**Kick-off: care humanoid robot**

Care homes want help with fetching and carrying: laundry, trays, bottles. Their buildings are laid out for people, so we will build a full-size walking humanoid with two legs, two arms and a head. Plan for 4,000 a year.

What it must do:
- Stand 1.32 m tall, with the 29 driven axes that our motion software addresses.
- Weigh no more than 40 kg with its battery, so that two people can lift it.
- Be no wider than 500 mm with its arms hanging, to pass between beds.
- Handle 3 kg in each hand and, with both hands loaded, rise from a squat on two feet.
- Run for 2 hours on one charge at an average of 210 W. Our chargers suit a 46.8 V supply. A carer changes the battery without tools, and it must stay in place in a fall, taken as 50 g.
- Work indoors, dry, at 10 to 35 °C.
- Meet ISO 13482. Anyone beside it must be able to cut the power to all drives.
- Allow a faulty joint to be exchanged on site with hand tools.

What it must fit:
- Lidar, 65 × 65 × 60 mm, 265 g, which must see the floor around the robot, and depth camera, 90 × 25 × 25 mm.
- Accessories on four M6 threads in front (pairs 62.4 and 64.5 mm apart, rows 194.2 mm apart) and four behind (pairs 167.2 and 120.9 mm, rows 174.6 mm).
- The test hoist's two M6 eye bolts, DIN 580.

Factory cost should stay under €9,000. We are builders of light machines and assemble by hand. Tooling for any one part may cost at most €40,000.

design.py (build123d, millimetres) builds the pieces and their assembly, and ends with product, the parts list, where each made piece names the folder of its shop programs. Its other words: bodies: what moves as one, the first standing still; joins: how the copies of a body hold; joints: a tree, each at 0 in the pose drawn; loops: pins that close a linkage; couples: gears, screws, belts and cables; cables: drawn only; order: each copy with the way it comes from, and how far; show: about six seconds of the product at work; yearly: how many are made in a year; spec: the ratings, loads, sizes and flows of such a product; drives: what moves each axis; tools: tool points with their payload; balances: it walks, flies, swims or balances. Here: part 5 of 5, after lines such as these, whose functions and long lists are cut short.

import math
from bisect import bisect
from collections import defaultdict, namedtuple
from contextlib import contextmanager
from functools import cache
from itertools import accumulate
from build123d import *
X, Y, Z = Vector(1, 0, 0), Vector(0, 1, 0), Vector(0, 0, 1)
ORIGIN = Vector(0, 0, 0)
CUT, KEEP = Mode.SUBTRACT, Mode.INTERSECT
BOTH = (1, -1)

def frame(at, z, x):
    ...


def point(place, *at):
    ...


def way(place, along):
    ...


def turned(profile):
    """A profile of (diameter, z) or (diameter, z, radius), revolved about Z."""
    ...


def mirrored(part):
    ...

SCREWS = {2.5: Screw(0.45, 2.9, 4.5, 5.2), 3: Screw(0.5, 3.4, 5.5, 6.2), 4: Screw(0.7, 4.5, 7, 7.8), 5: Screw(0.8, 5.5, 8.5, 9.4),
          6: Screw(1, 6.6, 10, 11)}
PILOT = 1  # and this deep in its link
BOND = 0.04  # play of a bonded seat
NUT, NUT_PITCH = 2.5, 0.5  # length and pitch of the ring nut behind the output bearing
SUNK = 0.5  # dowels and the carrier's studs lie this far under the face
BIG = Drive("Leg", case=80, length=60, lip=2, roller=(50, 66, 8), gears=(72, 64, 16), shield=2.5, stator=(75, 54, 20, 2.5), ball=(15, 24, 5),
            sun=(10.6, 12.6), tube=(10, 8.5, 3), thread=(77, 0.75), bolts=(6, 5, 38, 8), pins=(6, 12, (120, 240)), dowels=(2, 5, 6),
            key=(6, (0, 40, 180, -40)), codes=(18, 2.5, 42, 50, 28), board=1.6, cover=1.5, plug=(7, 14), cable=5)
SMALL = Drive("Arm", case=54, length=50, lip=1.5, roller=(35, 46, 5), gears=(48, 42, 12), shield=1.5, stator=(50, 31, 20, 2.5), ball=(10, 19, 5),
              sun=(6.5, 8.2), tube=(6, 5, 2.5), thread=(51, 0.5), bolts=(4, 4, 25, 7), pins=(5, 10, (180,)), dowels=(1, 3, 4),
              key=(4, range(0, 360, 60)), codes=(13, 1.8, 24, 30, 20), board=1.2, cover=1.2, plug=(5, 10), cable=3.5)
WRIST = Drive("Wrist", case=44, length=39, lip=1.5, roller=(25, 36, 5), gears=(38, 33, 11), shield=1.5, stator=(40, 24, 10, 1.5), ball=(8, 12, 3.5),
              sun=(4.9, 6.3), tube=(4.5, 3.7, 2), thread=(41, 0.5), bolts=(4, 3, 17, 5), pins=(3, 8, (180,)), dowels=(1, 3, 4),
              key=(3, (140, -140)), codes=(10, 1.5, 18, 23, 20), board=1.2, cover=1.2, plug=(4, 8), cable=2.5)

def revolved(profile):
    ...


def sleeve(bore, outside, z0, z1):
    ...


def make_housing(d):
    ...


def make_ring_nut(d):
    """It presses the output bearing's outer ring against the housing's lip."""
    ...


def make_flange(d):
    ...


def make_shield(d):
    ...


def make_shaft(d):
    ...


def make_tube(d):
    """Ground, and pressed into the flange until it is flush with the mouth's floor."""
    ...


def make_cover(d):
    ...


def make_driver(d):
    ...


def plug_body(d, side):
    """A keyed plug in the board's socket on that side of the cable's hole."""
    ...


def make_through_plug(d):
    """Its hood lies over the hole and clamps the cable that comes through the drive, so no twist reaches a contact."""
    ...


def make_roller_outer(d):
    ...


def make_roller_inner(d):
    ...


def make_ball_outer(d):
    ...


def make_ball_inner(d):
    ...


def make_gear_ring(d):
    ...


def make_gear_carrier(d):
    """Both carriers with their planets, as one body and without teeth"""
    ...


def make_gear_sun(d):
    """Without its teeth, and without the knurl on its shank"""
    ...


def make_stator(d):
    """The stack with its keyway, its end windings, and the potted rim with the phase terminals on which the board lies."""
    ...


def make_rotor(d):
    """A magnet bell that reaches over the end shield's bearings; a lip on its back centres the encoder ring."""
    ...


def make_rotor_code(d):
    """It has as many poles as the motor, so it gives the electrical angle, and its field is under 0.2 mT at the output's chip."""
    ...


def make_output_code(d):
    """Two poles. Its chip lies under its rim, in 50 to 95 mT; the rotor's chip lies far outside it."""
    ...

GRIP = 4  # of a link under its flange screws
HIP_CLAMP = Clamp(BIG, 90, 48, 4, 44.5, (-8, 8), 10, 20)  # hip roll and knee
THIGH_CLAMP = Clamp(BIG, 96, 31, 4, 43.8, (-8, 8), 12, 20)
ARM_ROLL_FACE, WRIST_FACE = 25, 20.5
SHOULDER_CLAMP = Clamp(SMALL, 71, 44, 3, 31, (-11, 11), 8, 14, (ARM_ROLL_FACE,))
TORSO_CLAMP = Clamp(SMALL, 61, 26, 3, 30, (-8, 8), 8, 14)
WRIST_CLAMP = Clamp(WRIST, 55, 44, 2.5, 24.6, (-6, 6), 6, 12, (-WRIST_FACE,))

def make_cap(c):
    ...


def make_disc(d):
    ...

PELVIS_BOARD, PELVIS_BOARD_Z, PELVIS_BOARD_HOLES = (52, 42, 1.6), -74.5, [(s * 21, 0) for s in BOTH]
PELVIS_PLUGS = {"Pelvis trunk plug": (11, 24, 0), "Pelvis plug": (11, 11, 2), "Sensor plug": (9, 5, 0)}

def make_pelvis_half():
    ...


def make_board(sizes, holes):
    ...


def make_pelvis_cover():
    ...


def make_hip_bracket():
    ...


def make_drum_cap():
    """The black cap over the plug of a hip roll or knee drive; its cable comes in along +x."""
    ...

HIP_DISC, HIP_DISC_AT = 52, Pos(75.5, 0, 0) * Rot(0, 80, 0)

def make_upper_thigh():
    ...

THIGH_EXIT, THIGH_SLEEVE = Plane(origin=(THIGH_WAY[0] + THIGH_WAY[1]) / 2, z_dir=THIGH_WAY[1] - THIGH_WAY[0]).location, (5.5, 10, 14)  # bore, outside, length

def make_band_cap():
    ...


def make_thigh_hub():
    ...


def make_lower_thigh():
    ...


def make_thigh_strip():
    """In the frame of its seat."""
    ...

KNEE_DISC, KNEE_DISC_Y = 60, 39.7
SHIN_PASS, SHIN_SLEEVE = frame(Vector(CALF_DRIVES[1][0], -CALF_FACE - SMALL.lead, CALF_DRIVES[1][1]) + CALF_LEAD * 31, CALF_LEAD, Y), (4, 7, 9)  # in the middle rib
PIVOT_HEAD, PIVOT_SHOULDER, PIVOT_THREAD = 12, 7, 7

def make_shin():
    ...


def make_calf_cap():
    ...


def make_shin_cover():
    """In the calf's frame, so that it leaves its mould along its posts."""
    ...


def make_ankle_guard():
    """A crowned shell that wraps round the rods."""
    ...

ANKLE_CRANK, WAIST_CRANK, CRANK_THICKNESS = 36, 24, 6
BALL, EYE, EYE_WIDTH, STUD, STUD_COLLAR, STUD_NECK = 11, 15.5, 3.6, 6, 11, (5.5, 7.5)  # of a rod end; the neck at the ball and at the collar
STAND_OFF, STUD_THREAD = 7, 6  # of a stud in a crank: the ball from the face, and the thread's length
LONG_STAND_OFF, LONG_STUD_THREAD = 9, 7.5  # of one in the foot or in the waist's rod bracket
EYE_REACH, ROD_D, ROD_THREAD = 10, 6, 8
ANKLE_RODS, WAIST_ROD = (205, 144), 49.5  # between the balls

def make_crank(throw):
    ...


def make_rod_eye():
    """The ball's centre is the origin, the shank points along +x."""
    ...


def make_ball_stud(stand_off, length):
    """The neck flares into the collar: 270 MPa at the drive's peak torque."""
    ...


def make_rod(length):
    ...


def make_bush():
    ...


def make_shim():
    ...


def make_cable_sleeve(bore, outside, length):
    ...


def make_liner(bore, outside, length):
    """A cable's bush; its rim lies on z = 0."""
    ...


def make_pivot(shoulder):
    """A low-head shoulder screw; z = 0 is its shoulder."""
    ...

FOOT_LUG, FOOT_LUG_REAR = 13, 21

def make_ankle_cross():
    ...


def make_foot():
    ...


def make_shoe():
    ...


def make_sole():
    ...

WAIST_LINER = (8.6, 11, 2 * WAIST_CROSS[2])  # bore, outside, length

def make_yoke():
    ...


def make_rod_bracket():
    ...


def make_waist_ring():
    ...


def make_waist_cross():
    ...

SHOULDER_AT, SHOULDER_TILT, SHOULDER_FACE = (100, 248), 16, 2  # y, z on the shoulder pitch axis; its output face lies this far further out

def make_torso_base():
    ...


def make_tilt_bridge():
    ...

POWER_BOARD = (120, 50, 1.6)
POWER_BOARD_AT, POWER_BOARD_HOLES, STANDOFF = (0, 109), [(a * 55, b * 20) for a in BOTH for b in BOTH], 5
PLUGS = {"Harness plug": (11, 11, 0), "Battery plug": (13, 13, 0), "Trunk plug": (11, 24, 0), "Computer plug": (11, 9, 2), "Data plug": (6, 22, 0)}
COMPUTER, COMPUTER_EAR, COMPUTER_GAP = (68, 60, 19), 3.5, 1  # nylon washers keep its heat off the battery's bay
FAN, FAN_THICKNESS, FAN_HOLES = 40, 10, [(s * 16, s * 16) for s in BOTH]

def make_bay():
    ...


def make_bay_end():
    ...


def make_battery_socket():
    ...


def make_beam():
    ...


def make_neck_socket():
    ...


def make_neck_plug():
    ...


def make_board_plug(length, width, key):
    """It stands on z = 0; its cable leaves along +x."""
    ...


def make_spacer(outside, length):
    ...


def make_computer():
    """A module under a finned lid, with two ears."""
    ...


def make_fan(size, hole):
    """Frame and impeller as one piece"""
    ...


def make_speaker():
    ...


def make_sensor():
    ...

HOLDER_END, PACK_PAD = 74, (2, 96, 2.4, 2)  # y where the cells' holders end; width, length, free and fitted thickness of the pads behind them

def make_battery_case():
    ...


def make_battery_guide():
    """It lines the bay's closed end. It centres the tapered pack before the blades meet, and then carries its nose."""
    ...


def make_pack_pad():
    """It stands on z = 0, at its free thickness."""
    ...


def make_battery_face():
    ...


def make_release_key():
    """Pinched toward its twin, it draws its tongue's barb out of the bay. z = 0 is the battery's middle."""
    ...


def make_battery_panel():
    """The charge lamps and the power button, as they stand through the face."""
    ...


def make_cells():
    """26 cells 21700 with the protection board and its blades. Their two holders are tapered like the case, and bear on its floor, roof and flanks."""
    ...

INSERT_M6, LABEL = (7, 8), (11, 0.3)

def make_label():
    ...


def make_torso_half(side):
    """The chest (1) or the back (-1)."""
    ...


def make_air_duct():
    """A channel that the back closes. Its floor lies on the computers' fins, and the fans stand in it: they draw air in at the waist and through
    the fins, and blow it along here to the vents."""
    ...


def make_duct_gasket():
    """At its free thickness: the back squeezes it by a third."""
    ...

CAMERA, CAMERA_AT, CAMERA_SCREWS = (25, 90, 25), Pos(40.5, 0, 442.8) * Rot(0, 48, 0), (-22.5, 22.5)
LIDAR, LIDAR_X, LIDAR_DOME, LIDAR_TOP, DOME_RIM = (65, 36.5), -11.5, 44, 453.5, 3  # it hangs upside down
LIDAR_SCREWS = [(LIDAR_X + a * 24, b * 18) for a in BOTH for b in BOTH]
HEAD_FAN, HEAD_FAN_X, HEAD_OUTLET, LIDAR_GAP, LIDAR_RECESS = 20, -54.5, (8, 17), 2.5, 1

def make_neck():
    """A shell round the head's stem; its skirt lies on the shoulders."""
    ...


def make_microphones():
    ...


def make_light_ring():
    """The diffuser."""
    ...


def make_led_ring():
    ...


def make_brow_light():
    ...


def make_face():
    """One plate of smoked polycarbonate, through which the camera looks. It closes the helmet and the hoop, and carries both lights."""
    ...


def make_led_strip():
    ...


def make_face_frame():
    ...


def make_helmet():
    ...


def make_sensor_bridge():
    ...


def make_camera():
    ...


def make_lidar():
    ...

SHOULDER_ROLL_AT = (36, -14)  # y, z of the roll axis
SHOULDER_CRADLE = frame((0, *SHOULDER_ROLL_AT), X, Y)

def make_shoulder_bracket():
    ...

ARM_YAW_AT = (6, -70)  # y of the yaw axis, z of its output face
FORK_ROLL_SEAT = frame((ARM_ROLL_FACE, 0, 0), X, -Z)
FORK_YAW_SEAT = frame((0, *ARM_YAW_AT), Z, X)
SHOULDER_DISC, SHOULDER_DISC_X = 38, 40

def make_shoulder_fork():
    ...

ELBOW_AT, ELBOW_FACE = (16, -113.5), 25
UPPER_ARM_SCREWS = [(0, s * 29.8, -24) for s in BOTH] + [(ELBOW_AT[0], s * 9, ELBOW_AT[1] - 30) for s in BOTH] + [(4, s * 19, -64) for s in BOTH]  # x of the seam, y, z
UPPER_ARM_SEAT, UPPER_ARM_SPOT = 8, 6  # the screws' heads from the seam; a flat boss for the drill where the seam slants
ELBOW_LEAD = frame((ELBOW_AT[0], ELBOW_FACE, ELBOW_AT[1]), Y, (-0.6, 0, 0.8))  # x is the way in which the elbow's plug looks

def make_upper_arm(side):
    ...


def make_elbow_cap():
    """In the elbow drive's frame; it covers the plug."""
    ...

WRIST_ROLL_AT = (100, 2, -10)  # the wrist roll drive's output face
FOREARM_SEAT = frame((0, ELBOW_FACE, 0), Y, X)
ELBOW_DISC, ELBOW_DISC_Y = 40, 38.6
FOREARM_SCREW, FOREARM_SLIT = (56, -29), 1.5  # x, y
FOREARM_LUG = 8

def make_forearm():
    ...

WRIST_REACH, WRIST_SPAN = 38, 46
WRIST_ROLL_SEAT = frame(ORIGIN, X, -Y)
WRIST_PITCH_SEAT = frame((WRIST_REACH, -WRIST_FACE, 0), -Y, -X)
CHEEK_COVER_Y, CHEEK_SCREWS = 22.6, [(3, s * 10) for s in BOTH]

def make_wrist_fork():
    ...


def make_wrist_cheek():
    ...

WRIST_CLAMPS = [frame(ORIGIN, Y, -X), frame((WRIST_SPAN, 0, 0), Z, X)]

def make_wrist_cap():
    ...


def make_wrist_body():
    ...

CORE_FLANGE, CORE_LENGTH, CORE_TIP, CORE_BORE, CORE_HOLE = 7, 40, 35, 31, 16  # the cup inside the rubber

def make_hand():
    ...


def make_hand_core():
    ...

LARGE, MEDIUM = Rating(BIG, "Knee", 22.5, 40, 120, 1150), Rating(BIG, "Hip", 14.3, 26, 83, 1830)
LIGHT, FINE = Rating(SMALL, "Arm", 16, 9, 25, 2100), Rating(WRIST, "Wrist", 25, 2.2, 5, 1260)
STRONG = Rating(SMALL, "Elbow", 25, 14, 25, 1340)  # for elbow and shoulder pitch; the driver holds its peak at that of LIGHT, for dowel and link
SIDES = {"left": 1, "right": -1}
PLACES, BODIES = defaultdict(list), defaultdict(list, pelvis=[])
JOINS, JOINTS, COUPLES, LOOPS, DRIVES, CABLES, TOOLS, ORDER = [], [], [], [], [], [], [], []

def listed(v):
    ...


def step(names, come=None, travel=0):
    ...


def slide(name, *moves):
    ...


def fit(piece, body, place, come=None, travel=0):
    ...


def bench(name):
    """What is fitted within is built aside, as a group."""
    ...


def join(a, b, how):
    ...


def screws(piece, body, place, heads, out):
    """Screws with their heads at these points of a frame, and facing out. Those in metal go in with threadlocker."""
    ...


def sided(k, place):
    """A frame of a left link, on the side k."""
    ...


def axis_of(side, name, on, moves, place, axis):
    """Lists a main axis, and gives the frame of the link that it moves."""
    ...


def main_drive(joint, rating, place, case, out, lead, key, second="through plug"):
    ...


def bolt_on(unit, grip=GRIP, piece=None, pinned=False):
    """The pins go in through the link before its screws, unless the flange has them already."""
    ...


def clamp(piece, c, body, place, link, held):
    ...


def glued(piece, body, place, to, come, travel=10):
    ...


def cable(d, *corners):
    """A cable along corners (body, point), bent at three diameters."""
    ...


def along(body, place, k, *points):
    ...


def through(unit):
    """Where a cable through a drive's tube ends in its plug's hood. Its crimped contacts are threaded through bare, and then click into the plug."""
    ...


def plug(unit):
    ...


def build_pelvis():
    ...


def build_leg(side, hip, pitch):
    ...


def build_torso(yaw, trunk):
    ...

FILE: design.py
def build_arm(side, shoulder, pitch):
    k, name = SIDES[side], side.capitalize()
    bracket_body, fork_body, upper_body, fore_body, roll_body, wrist_body, hand_body = (f"{side} {link}"
        for link in ("shoulder", "shoulder fork", "upper arm", "forearm", "wrist fork", "wrist", "hand"))
    fork = axis_of(side, "shoulder roll", bracket_body, fork_body,
                   shoulder * Pos(0, k * SHOULDER_ROLL_AT[0], SHOULDER_ROLL_AT[1]) * Rot(-k * SHOULDER_TILT, 0, 0), X)
    upper = axis_of(side, "shoulder yaw", fork_body, upper_body, fork * Pos(0, k * ARM_YAW_AT[0], ARM_YAW_AT[1]), Z)
    fore = axis_of(side, "elbow", upper_body, fore_body, upper * Pos(ELBOW_AT[0], 0, ELBOW_AT[1]), Y)
    roll_frame = axis_of(side, "wrist roll", fore_body, roll_body, fore * Pos(WRIST_ROLL_AT[0], k * WRIST_ROLL_AT[1], WRIST_ROLL_AT[2]), X)
    wrist = axis_of(side, "wrist pitch", roll_body, wrist_body, roll_frame * Pos(WRIST_REACH, 0, 0), Y)
    hand = axis_of(side, "wrist yaw", wrist_body, hand_body, wrist * Pos(WRIST_SPAN, 0, 0), Z) * Pos(WRIST_REACH, 0, 0)
    first, second = roll_frame * Rot(90 - 90 * k, 0, 0), hand * frame(ORIGIN, Y, -X)
    roll_lead, elbow_lead = Vector(0, -k * 31, 14).normalized(), way(ELBOW_LEAD, X)
    roll = main_drive(f"{side} shoulder roll", LIGHT, fork * FORK_ROLL_SEAT, bracket_body, fork_body, way(shoulder, roll_lead),
                      way(shoulder, Y * k))
    yaw = main_drive(f"{side} shoulder yaw", LIGHT, fork * sided(k, FORK_YAW_SEAT), upper_body, fork_body, way(upper, -X), way(upper, X))
    elbow = main_drive(f"{side} elbow", STRONG, fore * sided(k, FOREARM_SEAT), upper_body, fore_body, way(upper, elbow_lead), way(upper, X))
    twist = main_drive(f"{side} wrist roll", LIGHT, first * WRIST_ROLL_SEAT, fore_body, roll_body, way(fore, Vector(0, k * 27, 10).normalized()),
                       None)  # it slides into the forearm up to a shoulder, and its key holes are left for the zeroing jig
    bend = main_drive(f"{side} wrist pitch", FINE, first * WRIST_PITCH_SEAT, wrist_body, roll_body, way(wrist, Vector(20, 0, 15).normalized()),
                      way(wrist, -X))
    wave = main_drive(f"{side} wrist yaw", FINE, second * WRIST_PITCH_SEAT, wrist_body, hand_body, way(wrist, Vector(-20, k * 15, 0).normalized()),
                      way(wrist, X), "terminator")
    with bench(fork_body) as fork_group:
        fork_piece = fit(f"{name} shoulder fork", fork_body, fork)
        step([yaw.group], way(fork, -Z), 10)
        bolt_on(yaw)
    with bench(wrist_body) as wrist_group:
        body = fit(f"{name} wrist body", wrist_body, wrist)
        for unit, place in zip((bend, wave), WRIST_CLAMPS):
            step([unit.group], way(wrist * place, X), 30)
            clamp("Wrist clamp cap", WRIST_CLAMP, wrist_body, wrist * sided(k, place), body, unit.housing)
    with bench(hand_body) as hand_group:
        palm = fit(f"{name} hand", hand_body, hand)
        glued("Hand core", hand_body, hand * frame(ORIGIN, X, Y), palm, way(hand, -X), CORE_LENGTH + 2)
        fit("Wrist fork", hand_body, second, way(hand, -X), 10)
        screws("Screw M4x10", hand_body, second * WRIST_ROLL_SEAT, [(*p, GRIP) for p in SMALL.bolt_places()], Z)

    outward = way(shoulder, Y * k)
    bracket = fit(f"{name} shoulder bracket", bracket_body, shoulder, outward, 20)
    bolt_on(pitch)
    step([roll.group], outward, 40)
    clamp("Shoulder clamp cap", SHOULDER_CLAMP, bracket_body, shoulder * sided(k, SHOULDER_CRADLE), bracket, roll.housing)
    slide(fork_group, way(fork, X) * (PILOT + 0.2), way(fork, Vector(0, k * 45, -60)))
    bolt_on(roll)
    for s in BOTH:
        glued("Shoulder disc", fork_body, fork * frame((s * SHOULDER_DISC_X, 0, 0), X * s, Y), fork_piece, way(fork, X * s))
    halves = [fit("Upper arm front", upper_body, upper, way(upper, X), 50)]
    step([elbow.group], way(upper, -X), 60)
    halves.append(fit(f"{name} upper arm rear", upper_body, upper, way(upper, -X), 60))
    screws("Screw M3x14", upper_body, upper, [(x - UPPER_ARM_SEAT, y, z) for x, y, z in UPPER_ARM_SCREWS], -X)
    JOINS.extend([unit.housing, half, "clamp"] for unit in (yaw, elbow) for half in halves)
    outward = way(upper, Y * k)
    glued("Elbow cap", upper_body, frame(elbow.place.position, outward, way(upper, elbow_lead)), elbow.housing, -outward, 12)
    forearm = fit(f"{name} forearm", fore_body, fore, outward, 75)
    bolt_on(elbow)
    glued("Elbow disc", fore_body, fore * sided(k, FOREARM_SEAT * Pos(0, 0, ELBOW_DISC_Y - ELBOW_FACE)), forearm, outward)
    step([twist.group], way(fore, X), 30)
    screws("Screw M4x16", fore_body, fore, [(FOREARM_SCREW[0], k * FOREARM_SCREW[1], WRIST_ROLL_AT[2] + FOREARM_LUG)], Z)
    join(twist.housing, forearm, "clamp")
    fit("Wrist fork", roll_body, first, way(first, X), 10)
    bolt_on(twist)
    for group, unit, place, body, come in ((wrist_group, bend, first, roll_body, Y), (hand_group, wave, second, hand_body, -Y)):
        step([group], way(place, come), 60)
        bolt_on(unit)
        fit("Wrist cheek", body, place, way(place, Y), 10)
        screws("Screw M2.5x6", body, place, [(x, CHEEK_COVER_Y + 2, z) for x, z in CHEEK_SCREWS], Y)
    TOOLS.append({"on": palm, "at": listed(point(hand, 60, -k * 30, 0)), "payload_kg": 3})  # the hand is rigid, so the load lies on its palm

    rear, low = ARM_ROLL_FACE + SMALL.lead, SMALL.lead
    cable(SMALL.cable, through(pitch), *along(bracket_body, shoulder, k, (0, 5, 0), (rear, 5, 0)), plug(roll))
    cable(SMALL.cable, through(roll),
          *along(fork_body, fork, k, (30, 0, 0), (30, ARM_YAW_AT[0], -52), (0, ARM_YAW_AT[0], -52), (0, ARM_YAW_AT[0], -68)), through(yaw))
    cable(SMALL.cable, plug(yaw), *along(upper_body, upper, k, (-19.5, 0, low - 4), point(ELBOW_LEAD, 47, 0, -33), point(ELBOW_LEAD, 30.3, 0, SMALL.lead)),
          plug(elbow))
    cable(SMALL.cable, through(elbow), *along(fore_body, fore, k, (0, 30, 0), (WRIST_ROLL_AT[0] + low, 29, 0)), plug(twist))
    cable(WRIST.cable, through(twist), *along(roll_body, first, 1, (3.7, 0, 0), (3.7, -24.2, 0), (WRIST_REACH, -24.2, 0)), through(bend))
    top = -WRIST_FACE - WRIST.lead
    cable(WRIST.cable, plug(bend), *along(wrist_body, wrist, k, (16, top, 11.4), (WRIST_SPAN - 16, 11.4, top)), plug(wave))


waist_drive, trunk, hips = build_pelvis()
for side in SIDES:
    build_leg(side, *hips[side])
shoulders = build_torso(waist_drive, trunk)
for side in SIDES:
    build_arm(side, *shoulders[side])


# ---------------------------------------------------------------- Standard parts

CAP_HEADS = {2.5: 2, 3: 2.5, 4: 3, 5: 4}  # across the flats of the socket


def make_screw(kind, d, length):
    """Cap (ISO 4762), button (ISO 7380), countersunk (ISO 10642) and tapping screws."""
    head = {"cap": [(SCREWS.get(d, SCREWS[3]).head, 0), (SCREWS.get(d, SCREWS[3]).head, d, 0.1 * d), (0, d)],
            "button": [(1.9 * d, 0), (1.9 * d, 0.08 * d), (1.1 * d, 0.55 * d), (0, 0.55 * d)],
            "sunk": [(2.2 * d, 0), (0, 0)], "tapping": [(1.93 * d, 0), (1.93 * d, 0.8 * d, 0.4 * d), (0, 0.8 * d)]}[kind]
    top = head[-1][1]
    with BuildPart() as screw:
        add(turned([(0, -length), (0.76 * d, -length), (d, 0.12 * d - length), (d, -0.6 * d if kind == "sunk" else 0), *head]))
        with BuildSketch(Plane.XY.offset(top)):
            RegularPolygon((CAP_HEADS[d] if kind == "cap" else 0.62 * d) / 2, 6, major_radius=False)
        extrude(amount=-0.45 * d, mode=CUT)
    return screw.part


def make_dowel(d, length):
    return revolved([(0, 0), (0.8 * d, 0), (d, 0.1 * d), (d, length - 0.1 * d), (0.8 * d, length), (0, length)])


def make_insert(d, outside, length):
    return sleeve(d, outside, 0, -length)


# ---------------------------------------------------------------- The pieces

MAKERS, PIECES = {}, {}
CASTING, BAR, MOULDED, TOUGH, RUBBER = "aluminium A356", "aluminium 6061-T6", "ABS", "PC-ABS", "rubber NR"
SILVER, BLACK, DARK, ANODISED = "#b9b7c6 paint", "#17171c paint", "#14233a paint", "#17171c black anodised"


def made(name, material, finish, maker, *sizes, folder=None, **more):
    MAKERS[name] = lambda: maker(*sizes)
    PIECES[name] = {"folder": folder or name.lower().replace(" ", "_"), "material": material, "finish": finish, **more}


def handed(name, material, finish, maker):
    left = cache(maker)
    made(f"Left {name}", material, finish, left)
    made(f"Right {name}", material, finish, lambda: mirrored(left()))


def bought(name, what, maker, *sizes, **more):
    MAKERS[name] = lambda: maker(*sizes)
    PIECES[name] = {"bought": what, **more}


def thread(male, d, pitch, start, end):
    return {"male": male, "d": d, "pitch": pitch, "from": list(start), "to": list(end)}


STEEL_PART = {"material": "bearing steel", "finish": "ground steel"}
PLUG_PART = {"material": "nylon, brass contacts", "finish": "black plastic"}
# stator, rotor, output bearing, gear set: grams; peak torque of the motor in N m
DRIVE_DATA = {BIG: (310, 115, 80, 220, 6.2), SMALL: (150, 42, 26, 85, 1.7), WRIST: (52, 13, 19, 45, 0.25)}

for d, (stator, rotor, roller, gears, torque) in DRIVE_DATA.items():
    n = d.name
    made(f"{n} housing", BAR, ANODISED, make_housing, d, threads=[thread(False, d.thread, d.pitch, (0, 0, -d.length), (0, 0, d.board_foot)),
                                                                  thread(False, d.nut_thread, NUT_PITCH, (0, 0, d.nut_foot), (0, 0, d.roller_foot))])
    made(f"{n} ring nut", BAR, "aluminium", make_ring_nut, d, threads=[thread(True, d.nut_thread, NUT_PITCH, (0, 0, d.nut_foot), (0, 0, d.roller_foot))])
    made(f"{n} rear cover", BAR, ANODISED, make_cover, d, threads=[thread(True, d.thread, d.pitch, (0, 0, -d.length), (0, 0, d.board_foot))])
    made(f"{n} flange", "aluminium 7075-T6", "aluminium", make_flange, d)
    made(f"{n} end shield", BAR, "aluminium", make_shield, d)
    made(f"{n} rotor shaft", "stainless steel 303", "stainless steel", make_shaft, d)
    made(f"{n} cable tube", "stainless steel 304", "stainless steel", make_tube, d)
    made(f"{n} driver", "FR4", "green", make_driver, d)
    motor = f"frameless torque motor {d.stator_outside} x {d.stator_top - d.stator_foot:g}, inner rotor, {d.poles} poles, 48 V, {torque} N m peak, with thermistor and keyway"
    bought(f"{n} stator", motor, make_stator, d, material="laminated silicon steel, copper", finish="copper", grams=stator)
    bought(f"{n} rotor", motor, make_rotor, d, material="steel bell with neodymium magnets", finish="nickel", grams=rotor)
    size = f"crossed roller bearing {d.roller_bore} x {d.roller_outside} x {d.roller_top - d.roller_foot:g}, sealed"
    bought(f"{n} output bearing outer", size, make_roller_outer, d, grams=0.55 * roller, **STEEL_PART)
    bought(f"{n} output bearing inner", size, make_roller_inner, d, grams=0.45 * roller, **STEEL_PART)
    size = f"ball bearing {d.ball_bore} x {d.ball_outside} x {d.ball_width}, shielded"
    bought(f"{n} rotor bearing outer", size, make_ball_outer, d, **STEEL_PART)
    bought(f"{n} rotor bearing inner", size, make_ball_inner, d, **STEEL_PART)
    bought(f"{n} rotor encoder ring", f"encoder magnet ring {d.rotor_code_bore} x {d.rotor_code}, {d.poles} poles on its face", make_rotor_code, d,
           material="bonded neodymium", finish="dark grey plastic")
    bought(f"{n} output encoder ring", f"encoder magnet ring {d.tube_outside} x {d.output_code}, N35, magnetised across", make_output_code, d,
           material="sintered neodymium", finish="nickel")
    poles = f"in its socket, {d.plug_depth} x {d.plug_width}, 2 power and 2 data poles"
    bought(f"{n} plug", f"keyed right-angle plug {poles}", plug_body, d, 1, grams=2, **PLUG_PART)
    bought(f"{n} through plug", f"keyed plug with cable-clamp hood {poles}", make_through_plug, d, grams=2, **PLUG_PART)
    if f"{n} feed plug" in PLACES:
        bought(f"{n} feed plug", f"keyed right-angle plug {poles}", plug_body, d, -1, grams=2, **PLUG_PART)
    if f"{n} terminator" in PLACES:
        bought(f"{n} terminator", f"keyed terminating plug, 120 ohm, {poles}", plug_body, d, -1, grams=1, **PLUG_PART)
for rating in (LARGE, MEDIUM, LIGHT, STRONG, FINE):
    d = rating.drive
    for part, maker, share in (("ring", make_gear_ring, 0.44), ("carrier", make_gear_carrier, 0.54), ("sun", make_gear_sun, None)):
        bought(f"{rating.gears} gear {part}",
               f"two-stage planetary reducer set {d.gear_outside} mm, {rating.ratio}:1, {rating.peak} N m peak, hollow sun with knurled shank", maker,
               d,
               material="case-hardened steel", finish="steel",
               threads=[thread(False, d.bolt, SCREWS[d.bolt].pitch, (*p, -SUNK), (*p, d.roller_foot)) for p in d.bolt_places() if part == "carrier"],
               **({"grams": round(share * DRIVE_DATA[d][3])} if share else {}))

made("Pelvis half", CASTING, BLACK, make_pelvis_half)
made("Pelvis cover", MOULDED, SILVER, make_pelvis_cover)
handed("hip bracket", CASTING, BLACK, make_hip_bracket)
made("Hip clamp cap", CASTING, BLACK, make_cap, HIP_CLAMP, folder="leg_clamp_cap")
made("Knee clamp cap", CASTING, SILVER, make_cap, HIP_CLAMP, folder="leg_clamp_cap")
made("Drum cap", MOULDED, "#17171c plastic", make_drum_cap)
made("Upper thigh", CASTING, SILVER, make_upper_thigh)
made("Thigh clamp cap", CASTING, SILVER, make_cap, THIGH_CLAMP)
made("Thigh band cap", CASTING, SILVER, make_band_cap)
made("Thigh hub", BAR, "aluminium", make_thigh_hub)
handed("lower thigh", CASTING, SILVER, make_lower_thigh)
handed("thigh strip", MOULDED, SILVER, make_thigh_strip)
handed("shin", CASTING, SILVER, make_shin)
made("Calf cap", CASTING, BLACK, make_calf_cap)
made("Shin cover", MOULDED, SILVER, make_shin_cover)
made("Ankle guard", TOUGH, "#17171c plastic", make_ankle_guard)
made("Ankle crank", "aluminium 7075-T6", "aluminium", make_crank, ANKLE_CRANK)
made("Waist crank", "aluminium 7075-T6", "aluminium", make_crank, WAIST_CRANK)
for name, length in zip(("Upper ankle rod", "Lower ankle rod", "Waist rod"), (*ANKLE_RODS, WAIST_ROD)):
    made(name, "alloy steel 42CrMo4", "blackened steel", make_rod, length)
made("Ankle cross", "stainless steel 304", "stainless steel", make_ankle_cross)
made("Foot plate", CASTING, "aluminium", make_foot)
made("Shoe", RUBBER, "#15151b rubber", make_shoe)
made("Sole", RUBBER, "#101014 rubber", make_sole)
for name, size in (("Hip", HIP_DISC), ("Knee", KNEE_DISC), ("Shoulder", SHOULDER_DISC), ("Elbow", ELBOW_DISC)):
    made(f"{name} disc", "aluminium 5052-H32", SILVER, make_disc, size)
made("Waist yoke", CASTING, "aluminium", make_yoke)
made("Rod bracket", "aluminium 7075-T6", "aluminium", make_rod_bracket)
made("Waist ring half", CASTING, "aluminium", make_waist_ring)
made("Waist cross", "stainless steel 303", "stainless steel", make_waist_cross)
made("Torso base", CASTING, SILVER, make_torso_base)
made("Tilt bridge", CASTING, "aluminium", make_tilt_bridge)
made("Torso clamp cap", CASTING, "aluminium", make_cap, TORSO_CLAMP)
made("Battery bay", "aluminium 6063-T6", "aluminium", make_bay)
made("Bay end", "aluminium 5052-H32", "aluminium", make_bay_end)
made("Shoulder beam", CASTING, "aluminium", make_beam)
made("Power board", "FR4", "green", make_board, POWER_BOARD, POWER_BOARD_HOLES)
made("Pelvis board", "FR4", "green", make_board, PELVIS_BOARD, PELVIS_BOARD_HOLES)
made("Battery case", MOULDED, "dark grey plastic", make_battery_case)
made("Battery guide", MOULDED, "black plastic", make_battery_guide)
made("Air duct", MOULDED, "black plastic", make_air_duct)
made("Battery face", MOULDED, "#8f8d9c paint", make_battery_face)
made("Release key", MOULDED, "#8f8d9c plastic", make_release_key)
made("Chest", MOULDED, SILVER, make_torso_half, 1)
made("Back", MOULDED, SILVER, make_torso_half, -1)
made("Neck", MOULDED, "#10121c paint", make_neck)
made("Face frame", TOUGH, DARK, make_face_frame)
made("Sensor bridge", CASTING, "aluminium", make_sensor_bridge)
made("Helmet", MOULDED, DARK, make_helmet)
made("Face", "PC", "#14233a plastic", make_face)
made("Light ring", "PC", "#55d4ff plastic", make_light_ring)
made("Brow light", "PC", "#55d4ff plastic", make_brow_light)
handed("shoulder bracket", CASTING, SILVER, make_shoulder_bracket)
made("Shoulder clamp cap", CASTING, SILVER, make_cap, SHOULDER_CLAMP)
handed("shoulder fork", CASTING, SILVER, make_shoulder_fork)
made("Upper arm front", CASTING, SILVER, make_upper_arm, 1)
handed("upper arm rear", CASTING, SILVER, lambda: make_upper_arm(-1))
made("Elbow cap", MOULDED, BLACK, make_elbow_cap)
handed("forearm", CASTING, SILVER, make_forearm)
made("Wrist fork", CASTING, SILVER, make_wrist_fork)
made("Wrist cheek", CASTING, SILVER, make_wrist_cheek)
handed("wrist body", CASTING, SILVER, make_wrist_body)
made("Wrist clamp cap", CASTING, SILVER, make_wrist_cap)
handed("hand", RUBBER, "#121216 rubber", make_hand)
made("Hand core", BAR, "aluminium", make_hand_core)

ROD_END = "high-angle rod end M4 with hardened ball stud M6, 40 degrees, both threads with locking patch"
bought("Rod eye", ROD_END, make_rod_eye, material="stainless steel", finish="stainless steel",
       threads=[thread(True, 4, 0.7, (EYE_REACH, 0, 0), (EYE_REACH + ROD_THREAD - 1.5, 0, 0))])
for name, stand_off, length in (("Ball stud", STAND_OFF, STUD_THREAD), ("Long ball stud", LONG_STAND_OFF, LONG_STUD_THREAD)):
    bought(name, ROD_END, make_ball_stud, stand_off, length, material="bearing steel", finish="chrome",
           threads=[thread(True, STUD, SCREWS[STUD].pitch, (0, 0, -stand_off), (0, 0, -stand_off - length))])
bought("Shim", "laminated shim 8 x 14 x 1, peels in layers of 0.05, self-adhesive", make_shim, material="stainless steel", finish="stainless steel")
bought("Bush", "flanged plain bush 8 x 10 x 5.5, flange 15, steel-backed PTFE", make_bush, material="steel, PTFE lined", finish="bronze", grams=1.8)
for name, shoulder in (("Pivot screw", PIVOT_SHOULDER), ("Roll screw", FOOT_LUG + FOOT_LUG_REAR + 0.1)):
    bought(name, f"low-head shoulder screw 8 x {shoulder:.0f}, M6, hardened, with locking patch", make_pivot, shoulder, material="alloy steel",
           finish="blackened steel", threads=[thread(True, 6, 1, (0, 0, 0), (0, 0, -PIVOT_THREAD))])
bought("Waist liner", "nylon cable bush {:g} x {:g} x {:g}".format(*WAIST_LINER), make_liner, WAIST_LINER[0], WAIST_LINER[1] - BOND, WAIST_LINER[2],
       material="nylon", finish="black plastic")
for name, sizes in (("Thigh sleeve", THIGH_SLEEVE), ("Shin sleeve", SHIN_SLEEVE)):
    bought(name, "slit rubber cable bush {:g} x {:g} x {:g}".format(*sizes), make_cable_sleeve, sizes[0], sizes[1] - BOND, sizes[2],
           material="rubber", finish="black rubber")
bought("Insert M6", "INSERT M6x8", make_insert, 6, *INSERT_M6)
bought("Label", "blank self-adhesive dot 11 mm", make_label, material="PET", finish=SILVER, grams=0.05)
bought("Board spacer", "aluminium spacer 3.2 x 6 x 5", make_spacer, 6, STANDOFF, material="aluminium", finish="aluminium")
bought("Insulating washer", "nylon washer 3.2 x 8 x 1", make_spacer, 8, COMPUTER_GAP, material="nylon", finish="white plastic")
bought("Inertial sensor", "six-axis inertial sensor module, 5 V", make_sensor, material="plastic", finish="black plastic", grams=8)
bought("Speaker", "loudspeaker 40 x 15, 4 ohm, 5 W", make_speaker, material="steel, paper", finish="black plastic", grams=45)
for name, what, grams in (("Main computer", "eight-core computer module with radio links, eight RS-485 ports, analog input and audio amplifier, 12 V 15 W, finned lid", 150),
                          ("Vision computer", "100 TOPS computer module with USB 3 ports of 1.5 A, 12 V 25 W, finned lid", 190)):
    bought(name, what, make_computer, material="aluminium, FR4", finish=ANODISED, grams=grams,
           threads=[thread(False, 3, 0.5, (*p, COMPUTER[2]), (*p, COMPUTER[2] - 7)) for p in FAN_HOLES])
bought("Fan", "axial fan 40 x 40 x 10, 12 V 2.5 W, 12 m3/h, 80 Pa", make_fan, FAN, SCREWS[3].clear, material="PBT", finish="black plastic", grams=14)
bought("Head fan", "axial fan 20 x 20 x 10, 12 V 0.8 W, 2.7 m3/h, 45 Pa", make_fan, HEAD_FAN, 1.8, material="PBT", finish="black plastic", grams=5)
bought("Duct gasket", "self-adhesive EPDM foam strip 4.5 x 3", make_duct_gasket, material="foam", finish="black rubber", grams=2)
bought("Pack pad", "self-adhesive rubber strip {:g} x {:g} x {:g}".format(*PACK_PAD), make_pack_pad, material="rubber EPDM", finish="black rubber")
for name, maker in (("Neck socket", make_neck_socket), ("Neck plug", make_neck_plug)):
    bought(name, f"keyed round blind-mate {name.split()[1]} 16 mm, 16 crimped poles, 3 A, for USB 3 and Ethernet", maker, grams=4, **PLUG_PART)
bought("Cell pack", "lithium-ion pack 13S2P of 21700 cells of 5 Ah, 46.8 V 10 Ah, 40 A lasting and 60 A peak, with protection board, fuse, thermistor and RS-485 fuel gauge", make_cells,
       material="lithium cells", finish="#3f7fc0 plastic", grams=2150)
bought("Battery panel", "power button with four charge lamps", make_battery_panel, material="plastic", finish="#2fd6b0 plastic", grams=6)
bought("Battery socket", "keyed blade socket, 2 power poles 60 V 60 A and 2 data poles", make_battery_socket, material="nylon, brass contacts", finish="black plastic", grams=14)
bought("Microphone array", "USB array of four digital microphones with its own regulator, 5 V 0.3 W", make_microphones, material="FR4", finish="green")
bought("LED strip", "blue LED strip 76 mm, 12 V 2 W", make_led_strip, material="plastic", finish="#55d4ff plastic")
bought("LED ring", "blue flexible LED strip 2.6 x 0.9, 350 mm, bends sideways, 12 V 3 W", make_led_ring, material="plastic", finish="#55d4ff plastic")
for name, poles in (("Harness plug", "2 power and 2 data poles, 30 A"), ("Battery plug", "2 power poles of 60 A and 2 data poles"),
                    ("Trunk plug", "4 power poles of 30 A and 8 data poles"), ("Computer plug", "2 poles, 10 A"), ("Data plug", "20 data poles")):
    bought(name, f"keyed right-angle plug in its socket, {poles}", make_board_plug, *PLUGS[name], **PLUG_PART)
for name, poles in (("Pelvis trunk plug", "4 power poles of 30 A and 8 data poles, with cable clamp"), ("Pelvis plug", "2 power and 2 data poles, 30 A"),
                    ("Sensor plug", "4 data poles")):
    bought(name, f"keyed straight plug in its socket, {poles}", make_board_plug, *PELVIS_PLUGS[name], **PLUG_PART)
bought("Lidar", "3D lidar 65 x 65 x 60, 360 x 59 degrees, 12 V 6.5 W", make_lidar, material="aluminium, glass", finish="#1c2a44 plastic", grams=265,
       threads=[thread(False, 3, 0.5, (*p, LIDAR_TOP), (*p, LIDAR_TOP - 5)) for p in LIDAR_SCREWS])
bought("Depth camera", "stereo depth camera 90 x 25 x 25, USB, 5 V 3 W", make_camera, material="aluminium, glass", finish="dark grey plastic",
       grams=72, threads=[thread(False, 3, 0.5, (-CAMERA[0] / 2, y, 0), (3 - CAMERA[0] / 2, y, 0)) for y in CAMERA_SCREWS])
for name in PLACES:
    if name.startswith("Dowel"):
        bought(name, name.replace("Dowel", "ISO2338"), make_dowel, *map(float, name.split()[1].split("x")))
    for start, kind, norm in (("Screw M", "cap", "ISO4762 M"), ("Button screw M", "button", "ISO7380 M"),
                              ("Countersunk screw M", "sunk", "ISO10642 M"), ("Tapping screw ", "tapping", "TAPPING ")):
        if name.startswith(start):
            bought(name, norm + name[len(start):], make_screw, kind, *map(float, name[len(start):].split("x")), finish="blackened steel")


def copies(name):
    piece = MAKERS[name]()
    return [place * piece for place in PLACES[name]]


if __name__ == "__main__":
    assembly = Compound(children=[
        *copies("Leg housing"),  # Leg housing
        *copies("Leg ring nut"),  # Leg ring nut
        *copies("Leg rear cover"),  # Leg rear cover
        *copies("Leg flange"),  # Leg flange
        *copies("Leg end shield"),  # Leg end shield
        *copies("Leg rotor shaft"),  # Leg rotor shaft
        *copies("Leg cable tube"),  # Leg cable tube
        *copies("Leg driver"),  # Leg driver
        *copies("Leg stator"),  # Leg stator
        *copies("Leg rotor"),  # Leg rotor
        *copies("Leg output bearing outer"),  # Leg output bearing outer
        *copies("Leg output bearing inner"),  # Leg output bearing inner
        *copies("Leg rotor bearing outer"),  # Leg rotor bearing outer
        *copies("Leg rotor bearing inner"),  # Leg rotor bearing inner
        *copies("Leg rotor encoder ring"),  # Leg rotor encoder ring
        *copies("Leg output encoder ring"),  # Leg output encoder ring
        *copies("Leg plug"),  # Leg plug
        *copies("Leg through plug"),  # Leg through plug
        *copies("Leg feed plug"),  # Leg feed plug
        *copies("Arm housing"),  # Arm housing
        *copies("Arm ring nut"),  # Arm ring nut
        *copies("Arm rear cover"),  # Arm rear cover
        *copies("Arm flange"),  # Arm flange
        *copies("Arm end shield"),  # Arm end shield
        *copies("Arm rotor shaft"),  # Arm rotor shaft
        *copies("Arm cable tube"),  # Arm cable tube
        *copies("Arm driver"),  # Arm driver
        *copies("Arm stator"),  # Arm stator
        *copies("Arm rotor"),  # Arm rotor
        *copies("Arm output bearing outer"),  # Arm output bearing outer
        *copies("Arm output bearing inner"),  # Arm output bearing inner
        *copies("Arm rotor bearing outer"),  # Arm rotor bearing outer
        *copies("Arm rotor bearing inner"),  # Arm rotor bearing inner
        *copies("Arm rotor encoder ring"),  # Arm rotor encoder ring
        *copies("Arm output encoder ring"),  # Arm output encoder ring
        *copies("Arm plug"),  # Arm plug
        *copies("Arm through plug"),  # Arm through plug
        *copies("Arm terminator"),  # Arm terminator
        *copies("Wrist housing"),  # Wrist housing
        *copies("Wrist ring nut"),  # Wrist ring nut
        *copies("Wrist rear cover"),  # Wrist rear cover
        *copies("Wrist flange"),  # Wrist flange
        *copies("Wrist end shield"),  # Wrist end shield
        *copies("Wrist rotor shaft"),  # Wrist rotor shaft
        *copies("Wrist cable tube"),  # Wrist cable tube
        *copies("Wrist driver"),  # Wrist driver
        *copies("Wrist stator"),  # Wrist stator
        *copies("Wrist rotor"),  # Wrist rotor
        *copies("Wrist output bearing outer"),  # Wrist output bearing outer
        *copies("Wrist output bearing inner"),  # Wrist output bearing inner
        *copies("Wrist rotor bearing outer"),  # Wrist rotor bearing outer
        *copies("Wrist rotor bearing inner"),  # Wrist rotor bearing inner
        *copies("Wrist rotor encoder ring"),  # Wrist rotor encoder ring
        *copies("Wrist output encoder ring"),  # Wrist output encoder ring
        *copies("Wrist plug"),  # Wrist plug
        *copies("Wrist through plug"),  # Wrist through plug
        *copies("Wrist terminator"),  # Wrist terminator
        *copies("Knee gear ring"),  # Knee gear ring
        *copies("Knee gear carrier"),  # Knee gear carrier
        *copies("Knee gear sun"),  # Knee gear sun
        *copies("Hip gear ring"),  # Hip gear ring
        *copies("Hip gear carrier"),  # Hip gear carrier
        *copies("Hip gear sun"),  # Hip gear sun
        *copies("Arm gear ring"),  # Arm gear ring
        *copies("Arm gear carrier"),  # Arm gear carrier
        *copies("Arm gear sun"),  # Arm gear sun
        *copies("Elbow gear ring"),  # Elbow gear ring
        *copies("Elbow gear carrier"),  # Elbow gear carrier
        *copies("Elbow gear sun"),  # Elbow gear sun
        *copies("Wrist gear ring"),  # Wrist gear ring
        *copies("Wrist gear carrier"),  # Wrist gear carrier
        *copies("Wrist gear sun"),  # Wrist gear sun
        *copies("Pelvis half"),  # Pelvis half
        *copies("Pelvis cover"),  # Pelvis cover
        *copies("Left hip bracket"),  # Left hip bracket
        *copies("Right hip bracket"),  # Right hip bracket
        *copies("Hip clamp cap"),  # Hip clamp cap
        *copies("Knee clamp cap"),  # Knee clamp cap
        *copies("Drum cap"),  # Drum cap
        *copies("Upper thigh"),  # Upper thigh
        *copies("Thigh clamp cap"),  # Thigh clamp cap
        *copies("Thigh band cap"),  # Thigh band cap
        *copies("Thigh hub"),  # Thigh hub
        *copies("Left lower thigh"),  # Left lower thigh
        *copies("Right lower thigh"),  # Right lower thigh
        *copies("Left thigh strip"),  # Left thigh strip
        *copies("Right thigh strip"),  # Right thigh strip
        *copies("Left shin"),  # Left shin
        *copies("Right shin"),  # Right shin
        *copies("Calf cap"),  # Calf cap
        *copies("Shin cover"),  # Shin cover
        *copies("Ankle guard"),  # Ankle guard
        *copies("Ankle crank"),  # Ankle crank
        *copies("Waist crank"),  # Waist crank
        *copies("Upper ankle rod"),  # Upper ankle rod
        *copies("Lower ankle rod"),  # Lower ankle rod
        *copies("Waist rod"),  # Waist rod
        *copies("Ankle cross"),  # Ankle cross
        *copies("Foot plate"),  # Foot plate
        *copies("Shoe"),  # Shoe
        *copies("Sole"),  # Sole
        *copies("Hip disc"),  # Hip disc
        *copies("Knee disc"),  # Knee disc
        *copies("Shoulder disc"),  # Shoulder disc
        *copies("Elbow disc"),  # Elbow disc
        *copies("Waist yoke"),  # Waist yoke
        *copies("Rod bracket"),  # Rod bracket
        *copies("Waist ring half"),  # Waist ring half
        *copies("Waist cross"),  # Waist cross
        *copies("Torso base"),  # Torso base
        *copies("Tilt bridge"),  # Tilt bridge
        *copies("Torso clamp cap"),  # Torso clamp cap
        *copies("Battery bay"),  # Battery bay
        *copies("Bay end"),  # Bay end
        *copies("Shoulder beam"),  # Shoulder beam
        *copies("Power board"),  # Power board
        *copies("Pelvis board"),  # Pelvis board
        *copies("Battery case"),  # Battery case
        *copies("Battery guide"),  # Battery guide
        *copies("Air duct"),  # Air duct
        *copies("Battery face"),  # Battery face
        *copies("Release key"),  # Release key
        *copies("Chest"),  # Chest
        *copies("Back"),  # Back
        *copies("Neck"),  # Neck
        *copies("Face frame"),  # Face frame
        *copies("Sensor bridge"),  # Sensor bridge
        *copies("Helmet"),  # Helmet
        *copies("Face"),  # Face
        *copies("Light ring"),  # Light ring
        *copies("Brow light"),  # Brow light
        *copies("Left shoulder bracket"),  # Left shoulder bracket
        *copies("Right shoulder bracket"),  # Right shoulder bracket
        *copies("Shoulder clamp cap"),  # Shoulder clamp cap
        *copies("Left shoulder fork"),  # Left shoulder fork
        *copies("Right shoulder fork"),  # Right shoulder fork
        *copies("Upper arm front"),  # Upper arm front
        *copies("Left upper arm rear"),  # Left upper arm rear
        *copies("Right upper arm rear"),  # Right upper arm rear
        *copies("Elbow cap"),  # Elbow cap
        *copies("Left forearm"),  # Left forearm
        *copies("Right forearm"),  # Right forearm
        *copies("Wrist fork"),  # Wrist fork
        *copies("Wrist cheek"),  # Wrist cheek
        *copies("Left wrist body"),  # Left wrist body
        *copies("Right wrist body"),  # Right wrist body
        *copies("Wrist clamp cap"),  # Wrist clamp cap
        *copies("Left hand"),  # Left hand
        *copies("Right hand"),  # Right hand
        *copies("Hand core"),  # Hand core
        *copies("Rod eye"),  # Rod eye
        *copies("Ball stud"),  # Ball stud
        *copies("Long ball stud"),  # Long ball stud
        *copies("Shim"),  # Shim
        *copies("Bush"),  # Bush
        *copies("Pivot screw"),  # Pivot screw
        *copies("Roll screw"),  # Roll screw
        *copies("Waist liner"),  # Waist liner
        *copies("Thigh sleeve"),  # Thigh sleeve
        *copies("Shin sleeve"),  # Shin sleeve
        *copies("Insert M6"),  # Insert M6
        *copies("Label"),  # Label
        *copies("Board spacer"),  # Board spacer
        *copies("Insulating washer"),  # Insulating washer
        *copies("Inertial sensor"),  # Inertial sensor
        *copies("Speaker"),  # Speaker
        *copies("Main computer"),  # Main computer
        *copies("Vision computer"),  # Vision computer
        *copies("Fan"),  # Fan
        *copies("Head fan"),  # Head fan
        *copies("Duct gasket"),  # Duct gasket
        *copies("Pack pad"),  # Pack pad
        *copies("Neck socket"),  # Neck socket
        *copies("Neck plug"),  # Neck plug
        *copies("Cell pack"),  # Cell pack
        *copies("Battery panel"),  # Battery panel
        *copies("Battery socket"),  # Battery socket
        *copies("Microphone array"),  # Microphone array
        *copies("LED strip"),  # LED strip
        *copies("LED ring"),  # LED ring
        *copies("Harness plug"),  # Harness plug
        *copies("Battery plug"),  # Battery plug
        *copies("Trunk plug"),  # Trunk plug
        *copies("Computer plug"),  # Computer plug
        *copies("Data plug"),  # Data plug
        *copies("Pelvis trunk plug"),  # Pelvis trunk plug
        *copies("Pelvis plug"),  # Pelvis plug
        *copies("Sensor plug"),  # Sensor plug
        *copies("Lidar"),  # Lidar
        *copies("Depth camera"),  # Depth camera
        *copies("Dowel 5x6"),  # Dowel 5x6
        *copies("Dowel 2x3"),  # Dowel 2x3
        *copies("Dowel 6x6"),  # Dowel 6x6
        *copies("Screw M5x25"),  # Screw M5x25
        *copies("Button screw M3x8"),  # Button screw M3x8
        *copies("Dowel 3x4"),  # Dowel 3x4
        *copies("Dowel 4x5"),  # Dowel 4x5
        *copies("Dowel 5x10"),  # Dowel 5x10
        *copies("Countersunk screw M4x12"),  # Countersunk screw M4x12
        *copies("Screw M4x20"),  # Screw M4x20
        *copies("Dowel 6x12"),  # Dowel 6x12
        *copies("Screw M5x12"),  # Screw M5x12
        *copies("Dowel 5x14"),  # Dowel 5x14
        *copies("Countersunk screw M2.5x8"),  # Countersunk screw M2.5x8
        *copies("Tapping screw 2.9x32"),  # Tapping screw 2.9x32
        *copies("Button screw M3x6"),  # Button screw M3x6
        *copies("Tapping screw 2.9x13"),  # Tapping screw 2.9x13
        *copies("Screw M3x12"),  # Screw M3x12
        *copies("Screw M5x16"),  # Screw M5x16
        *copies("Screw M3x14"),  # Screw M3x14
        *copies("Screw M4x10"),  # Screw M4x10
        *copies("Screw M3x6"),  # Screw M3x6
        *copies("Screw M3x10"),  # Screw M3x10
        *copies("Screw M3x8"),  # Screw M3x8
        *copies("Button screw M3x16"),  # Button screw M3x16
        *copies("Tapping screw 2.9x9.5"),  # Tapping screw 2.9x9.5
        *copies("Tapping screw 2.9x19"),  # Tapping screw 2.9x19
        *copies("Dowel 3x5"),  # Dowel 3x5
        *copies("Screw M2.5x12"),  # Screw M2.5x12
        *copies("Screw M4x16"),  # Screw M4x16
        *copies("Dowel 3x8"),  # Dowel 3x8
        *copies("Screw M2.5x6"),  # Screw M2.5x6
    ])


def both(**angles):
    """The same angles for the left and the right limb."""
    return {f"{side} {name.replace('_', ' ')}": angle for side in SIDES for name, angle in angles.items()}


def stride(swing, stance):
    k = SIDES[swing]
    return {f"{swing} hip pitch": -50, f"{swing} hip roll": 5, f"{swing} hip yaw": 8, f"{swing} knee": 88, f"{swing} ankle pitch": -22,
            f"{swing} ankle roll": -6,
            f"{stance} hip pitch": 4, f"{stance} hip roll": -2, f"{stance} hip yaw": 0, f"{stance} knee": 8, f"{stance} ankle pitch": -12,
            f"{stance} ankle roll": 2,
            "waist yaw": 10 * k, "waist roll": 5 * k, "waist pitch": 3,
            **both(shoulder_pitch=-35, shoulder_roll=0, shoulder_yaw=-8, elbow=-40, wrist_roll=0, wrist_pitch=-10, wrist_yaw=10)}


UPRIGHT = {"waist yaw": 0, "waist roll": 0, "waist pitch": 0, **both(hip_pitch=0, hip_roll=0, hip_yaw=0, knee=0, ankle_pitch=0, ankle_roll=0)}
SHOW = [
    {"light": True, "seconds": 0.3},
    {"move": {"waist pitch": 22, **both(hip_pitch=-14, knee=28, ankle_pitch=-14, shoulder_pitch=-70, shoulder_roll=10, elbow=10, wrist_yaw=20)},
     "seconds": 1.0},
    {"move": both(shoulder_roll=-4, shoulder_yaw=-10, wrist_pitch=-15, wrist_yaw=0), "seconds": 0.5},
    {"move": stride("left", "right"), "seconds": 1.0},
    {"move": stride("right", "left"), "seconds": 1.0},
    {"move": {**UPRIGHT, "waist yaw": -45, "waist pitch": 8,
              **both(shoulder_pitch=-72, shoulder_roll=0, shoulder_yaw=0, elbow=-5, wrist_roll=-80, wrist_pitch=0, wrist_yaw=15)}, "seconds": 1.2},
    {"move": {**UPRIGHT, **both(shoulder_pitch=0, shoulder_roll=0, shoulder_yaw=0, elbow=0, wrist_roll=0, wrist_pitch=0, wrist_yaw=0)},
     "seconds": 1.2},
]

product = {
    "name": "Biped humanoid robot, 1.32 m, 29 axes",
    "yearly": 4000,
    "pieces": PIECES,
    "bodies": dict(BODIES),
    "joins": JOINS,
    "joints": JOINTS,
    "loops": LOOPS,
    "couples": COUPLES,
    "drives": DRIVES,
    "tools": TOOLS,
    "balances": True,
    # Rails
    #   46.8 V (39 to 54.6), 40 A lasting and 60 A peak: cell pack, its fuse and protection switch, blades, blade socket, battery cable (2 x 4 mm2),
    #     battery plug, power board. A lead joins the pack to its button and lamps.
    #     The pack's fuel gauge reports charge, current and cell temperature on an RS-485 pair, by the two inner blades, the battery cable and the data
    #     plug; a 20 : 1 divider on the power board gives the main computer the voltage too. At 10% of the charge the robot warns, and at 5% it sits down.
    #   46.8 V behind slow fuses on the power board: left leg with waist yaw 20 A, right leg 20 A, each arm 10 A, each waist tilt drive 7 A.
    #   12 V 5 A, main: its own converter on the power board, 2.2 A at most. Main computer 15 W; it feeds its fan 2.5 W and the speaker 5 W, and at 5 V
    #     (0.5 A a port) the microphones 0.3 W and both inertial sensors.
    #   12 V 5 A, vision: a second converter, 3.8 A at most. Vision computer 25 W; it feeds its fan 2.5 W, lidar 6.5 W, head fan 0.8 W and the LED
    #     strips 5 W, and at 5 V (USB 3, 1.5 A) the depth camera 3 W.
    #   3.3 V: a converter on each driver board, for its processor, two encoder chips and RS-485 transceiver.
    # Motors
    #   Each stator's phases and thermistor are soldered to the driver board in its own case; both encoders are chips on that board. There are no brakes.
    #   The bridges bear the peak phase currents: leg 60 A, arm 21 A, wrist 3 A. A leg drive draws 40 A from its cable at most, for under a second.
    #   Each board has two sockets, side by side in the rear cover's window. The cables go from board to board, through the drives' tubes:
    #   trunk - pelvis board - waist yaw - left hip pitch, and pelvis board - right hip pitch; then hip roll - hip yaw - knee - lower ankle - upper ankle;
    #   arm socket - shoulder pitch - shoulder roll - shoulder yaw - elbow - wrist roll - wrist pitch - wrist yaw; tilt socket - waist tilt.
    #   A cable is two power cores and an RS-485 pair, fine-stranded in FEP (200 C), loose in a braided sleeve and laid with slack, so that they
    #   wind round one another as a joint turns. Its fuse suits the thinnest: 5 mm has cores of 1.5 mm2 (25 A), 3.5 mm of 0.75 (20 A for the ankles'
    #   short run), 2.5 mm of 0.34 (10 A). The trunk holds both legs' cores and the pelvis sensor's.
    #   A cable goes through its tubes with the crimped contacts of one end in a sleeve; they then click into their plug. So the trunk is threaded
    #   down the waist and out of the pelvis' rear window, and is renewed with only the back and the rear pelvis cover off.
    # Buses
    #   Each leg, arm and tilt drive has its own RS-485 line from the main computer, through the data plug and the power board.
    #   It has 120 ohm there, and a terminator in its last drive's second socket.
    # Others
    #   Main computer: speaker, microphones, torso sensor, its fan, and through data plug, trunk and pelvis board the pelvis sensor with its 5 V.
    #   Vision computer: Ethernet to the main computer, its fan, and two leads to the neck socket; all are plugged in before chest and back go on.
    #     The neck plug mates as the head goes on, and leads through the hoop to lidar and depth camera. LED strips and head fan hang on the lidar's plug.
    #   Stop: the battery's button opens the pack's protection switch, which cuts every drive.
    "cables": CABLES,
    "order": ORDER,
    "show": SHOW,
    "spec": {"grams": 35000, "size": [None, None, 1320], "volts": 46.8, "watts": 210, "run_hours": 2},
}
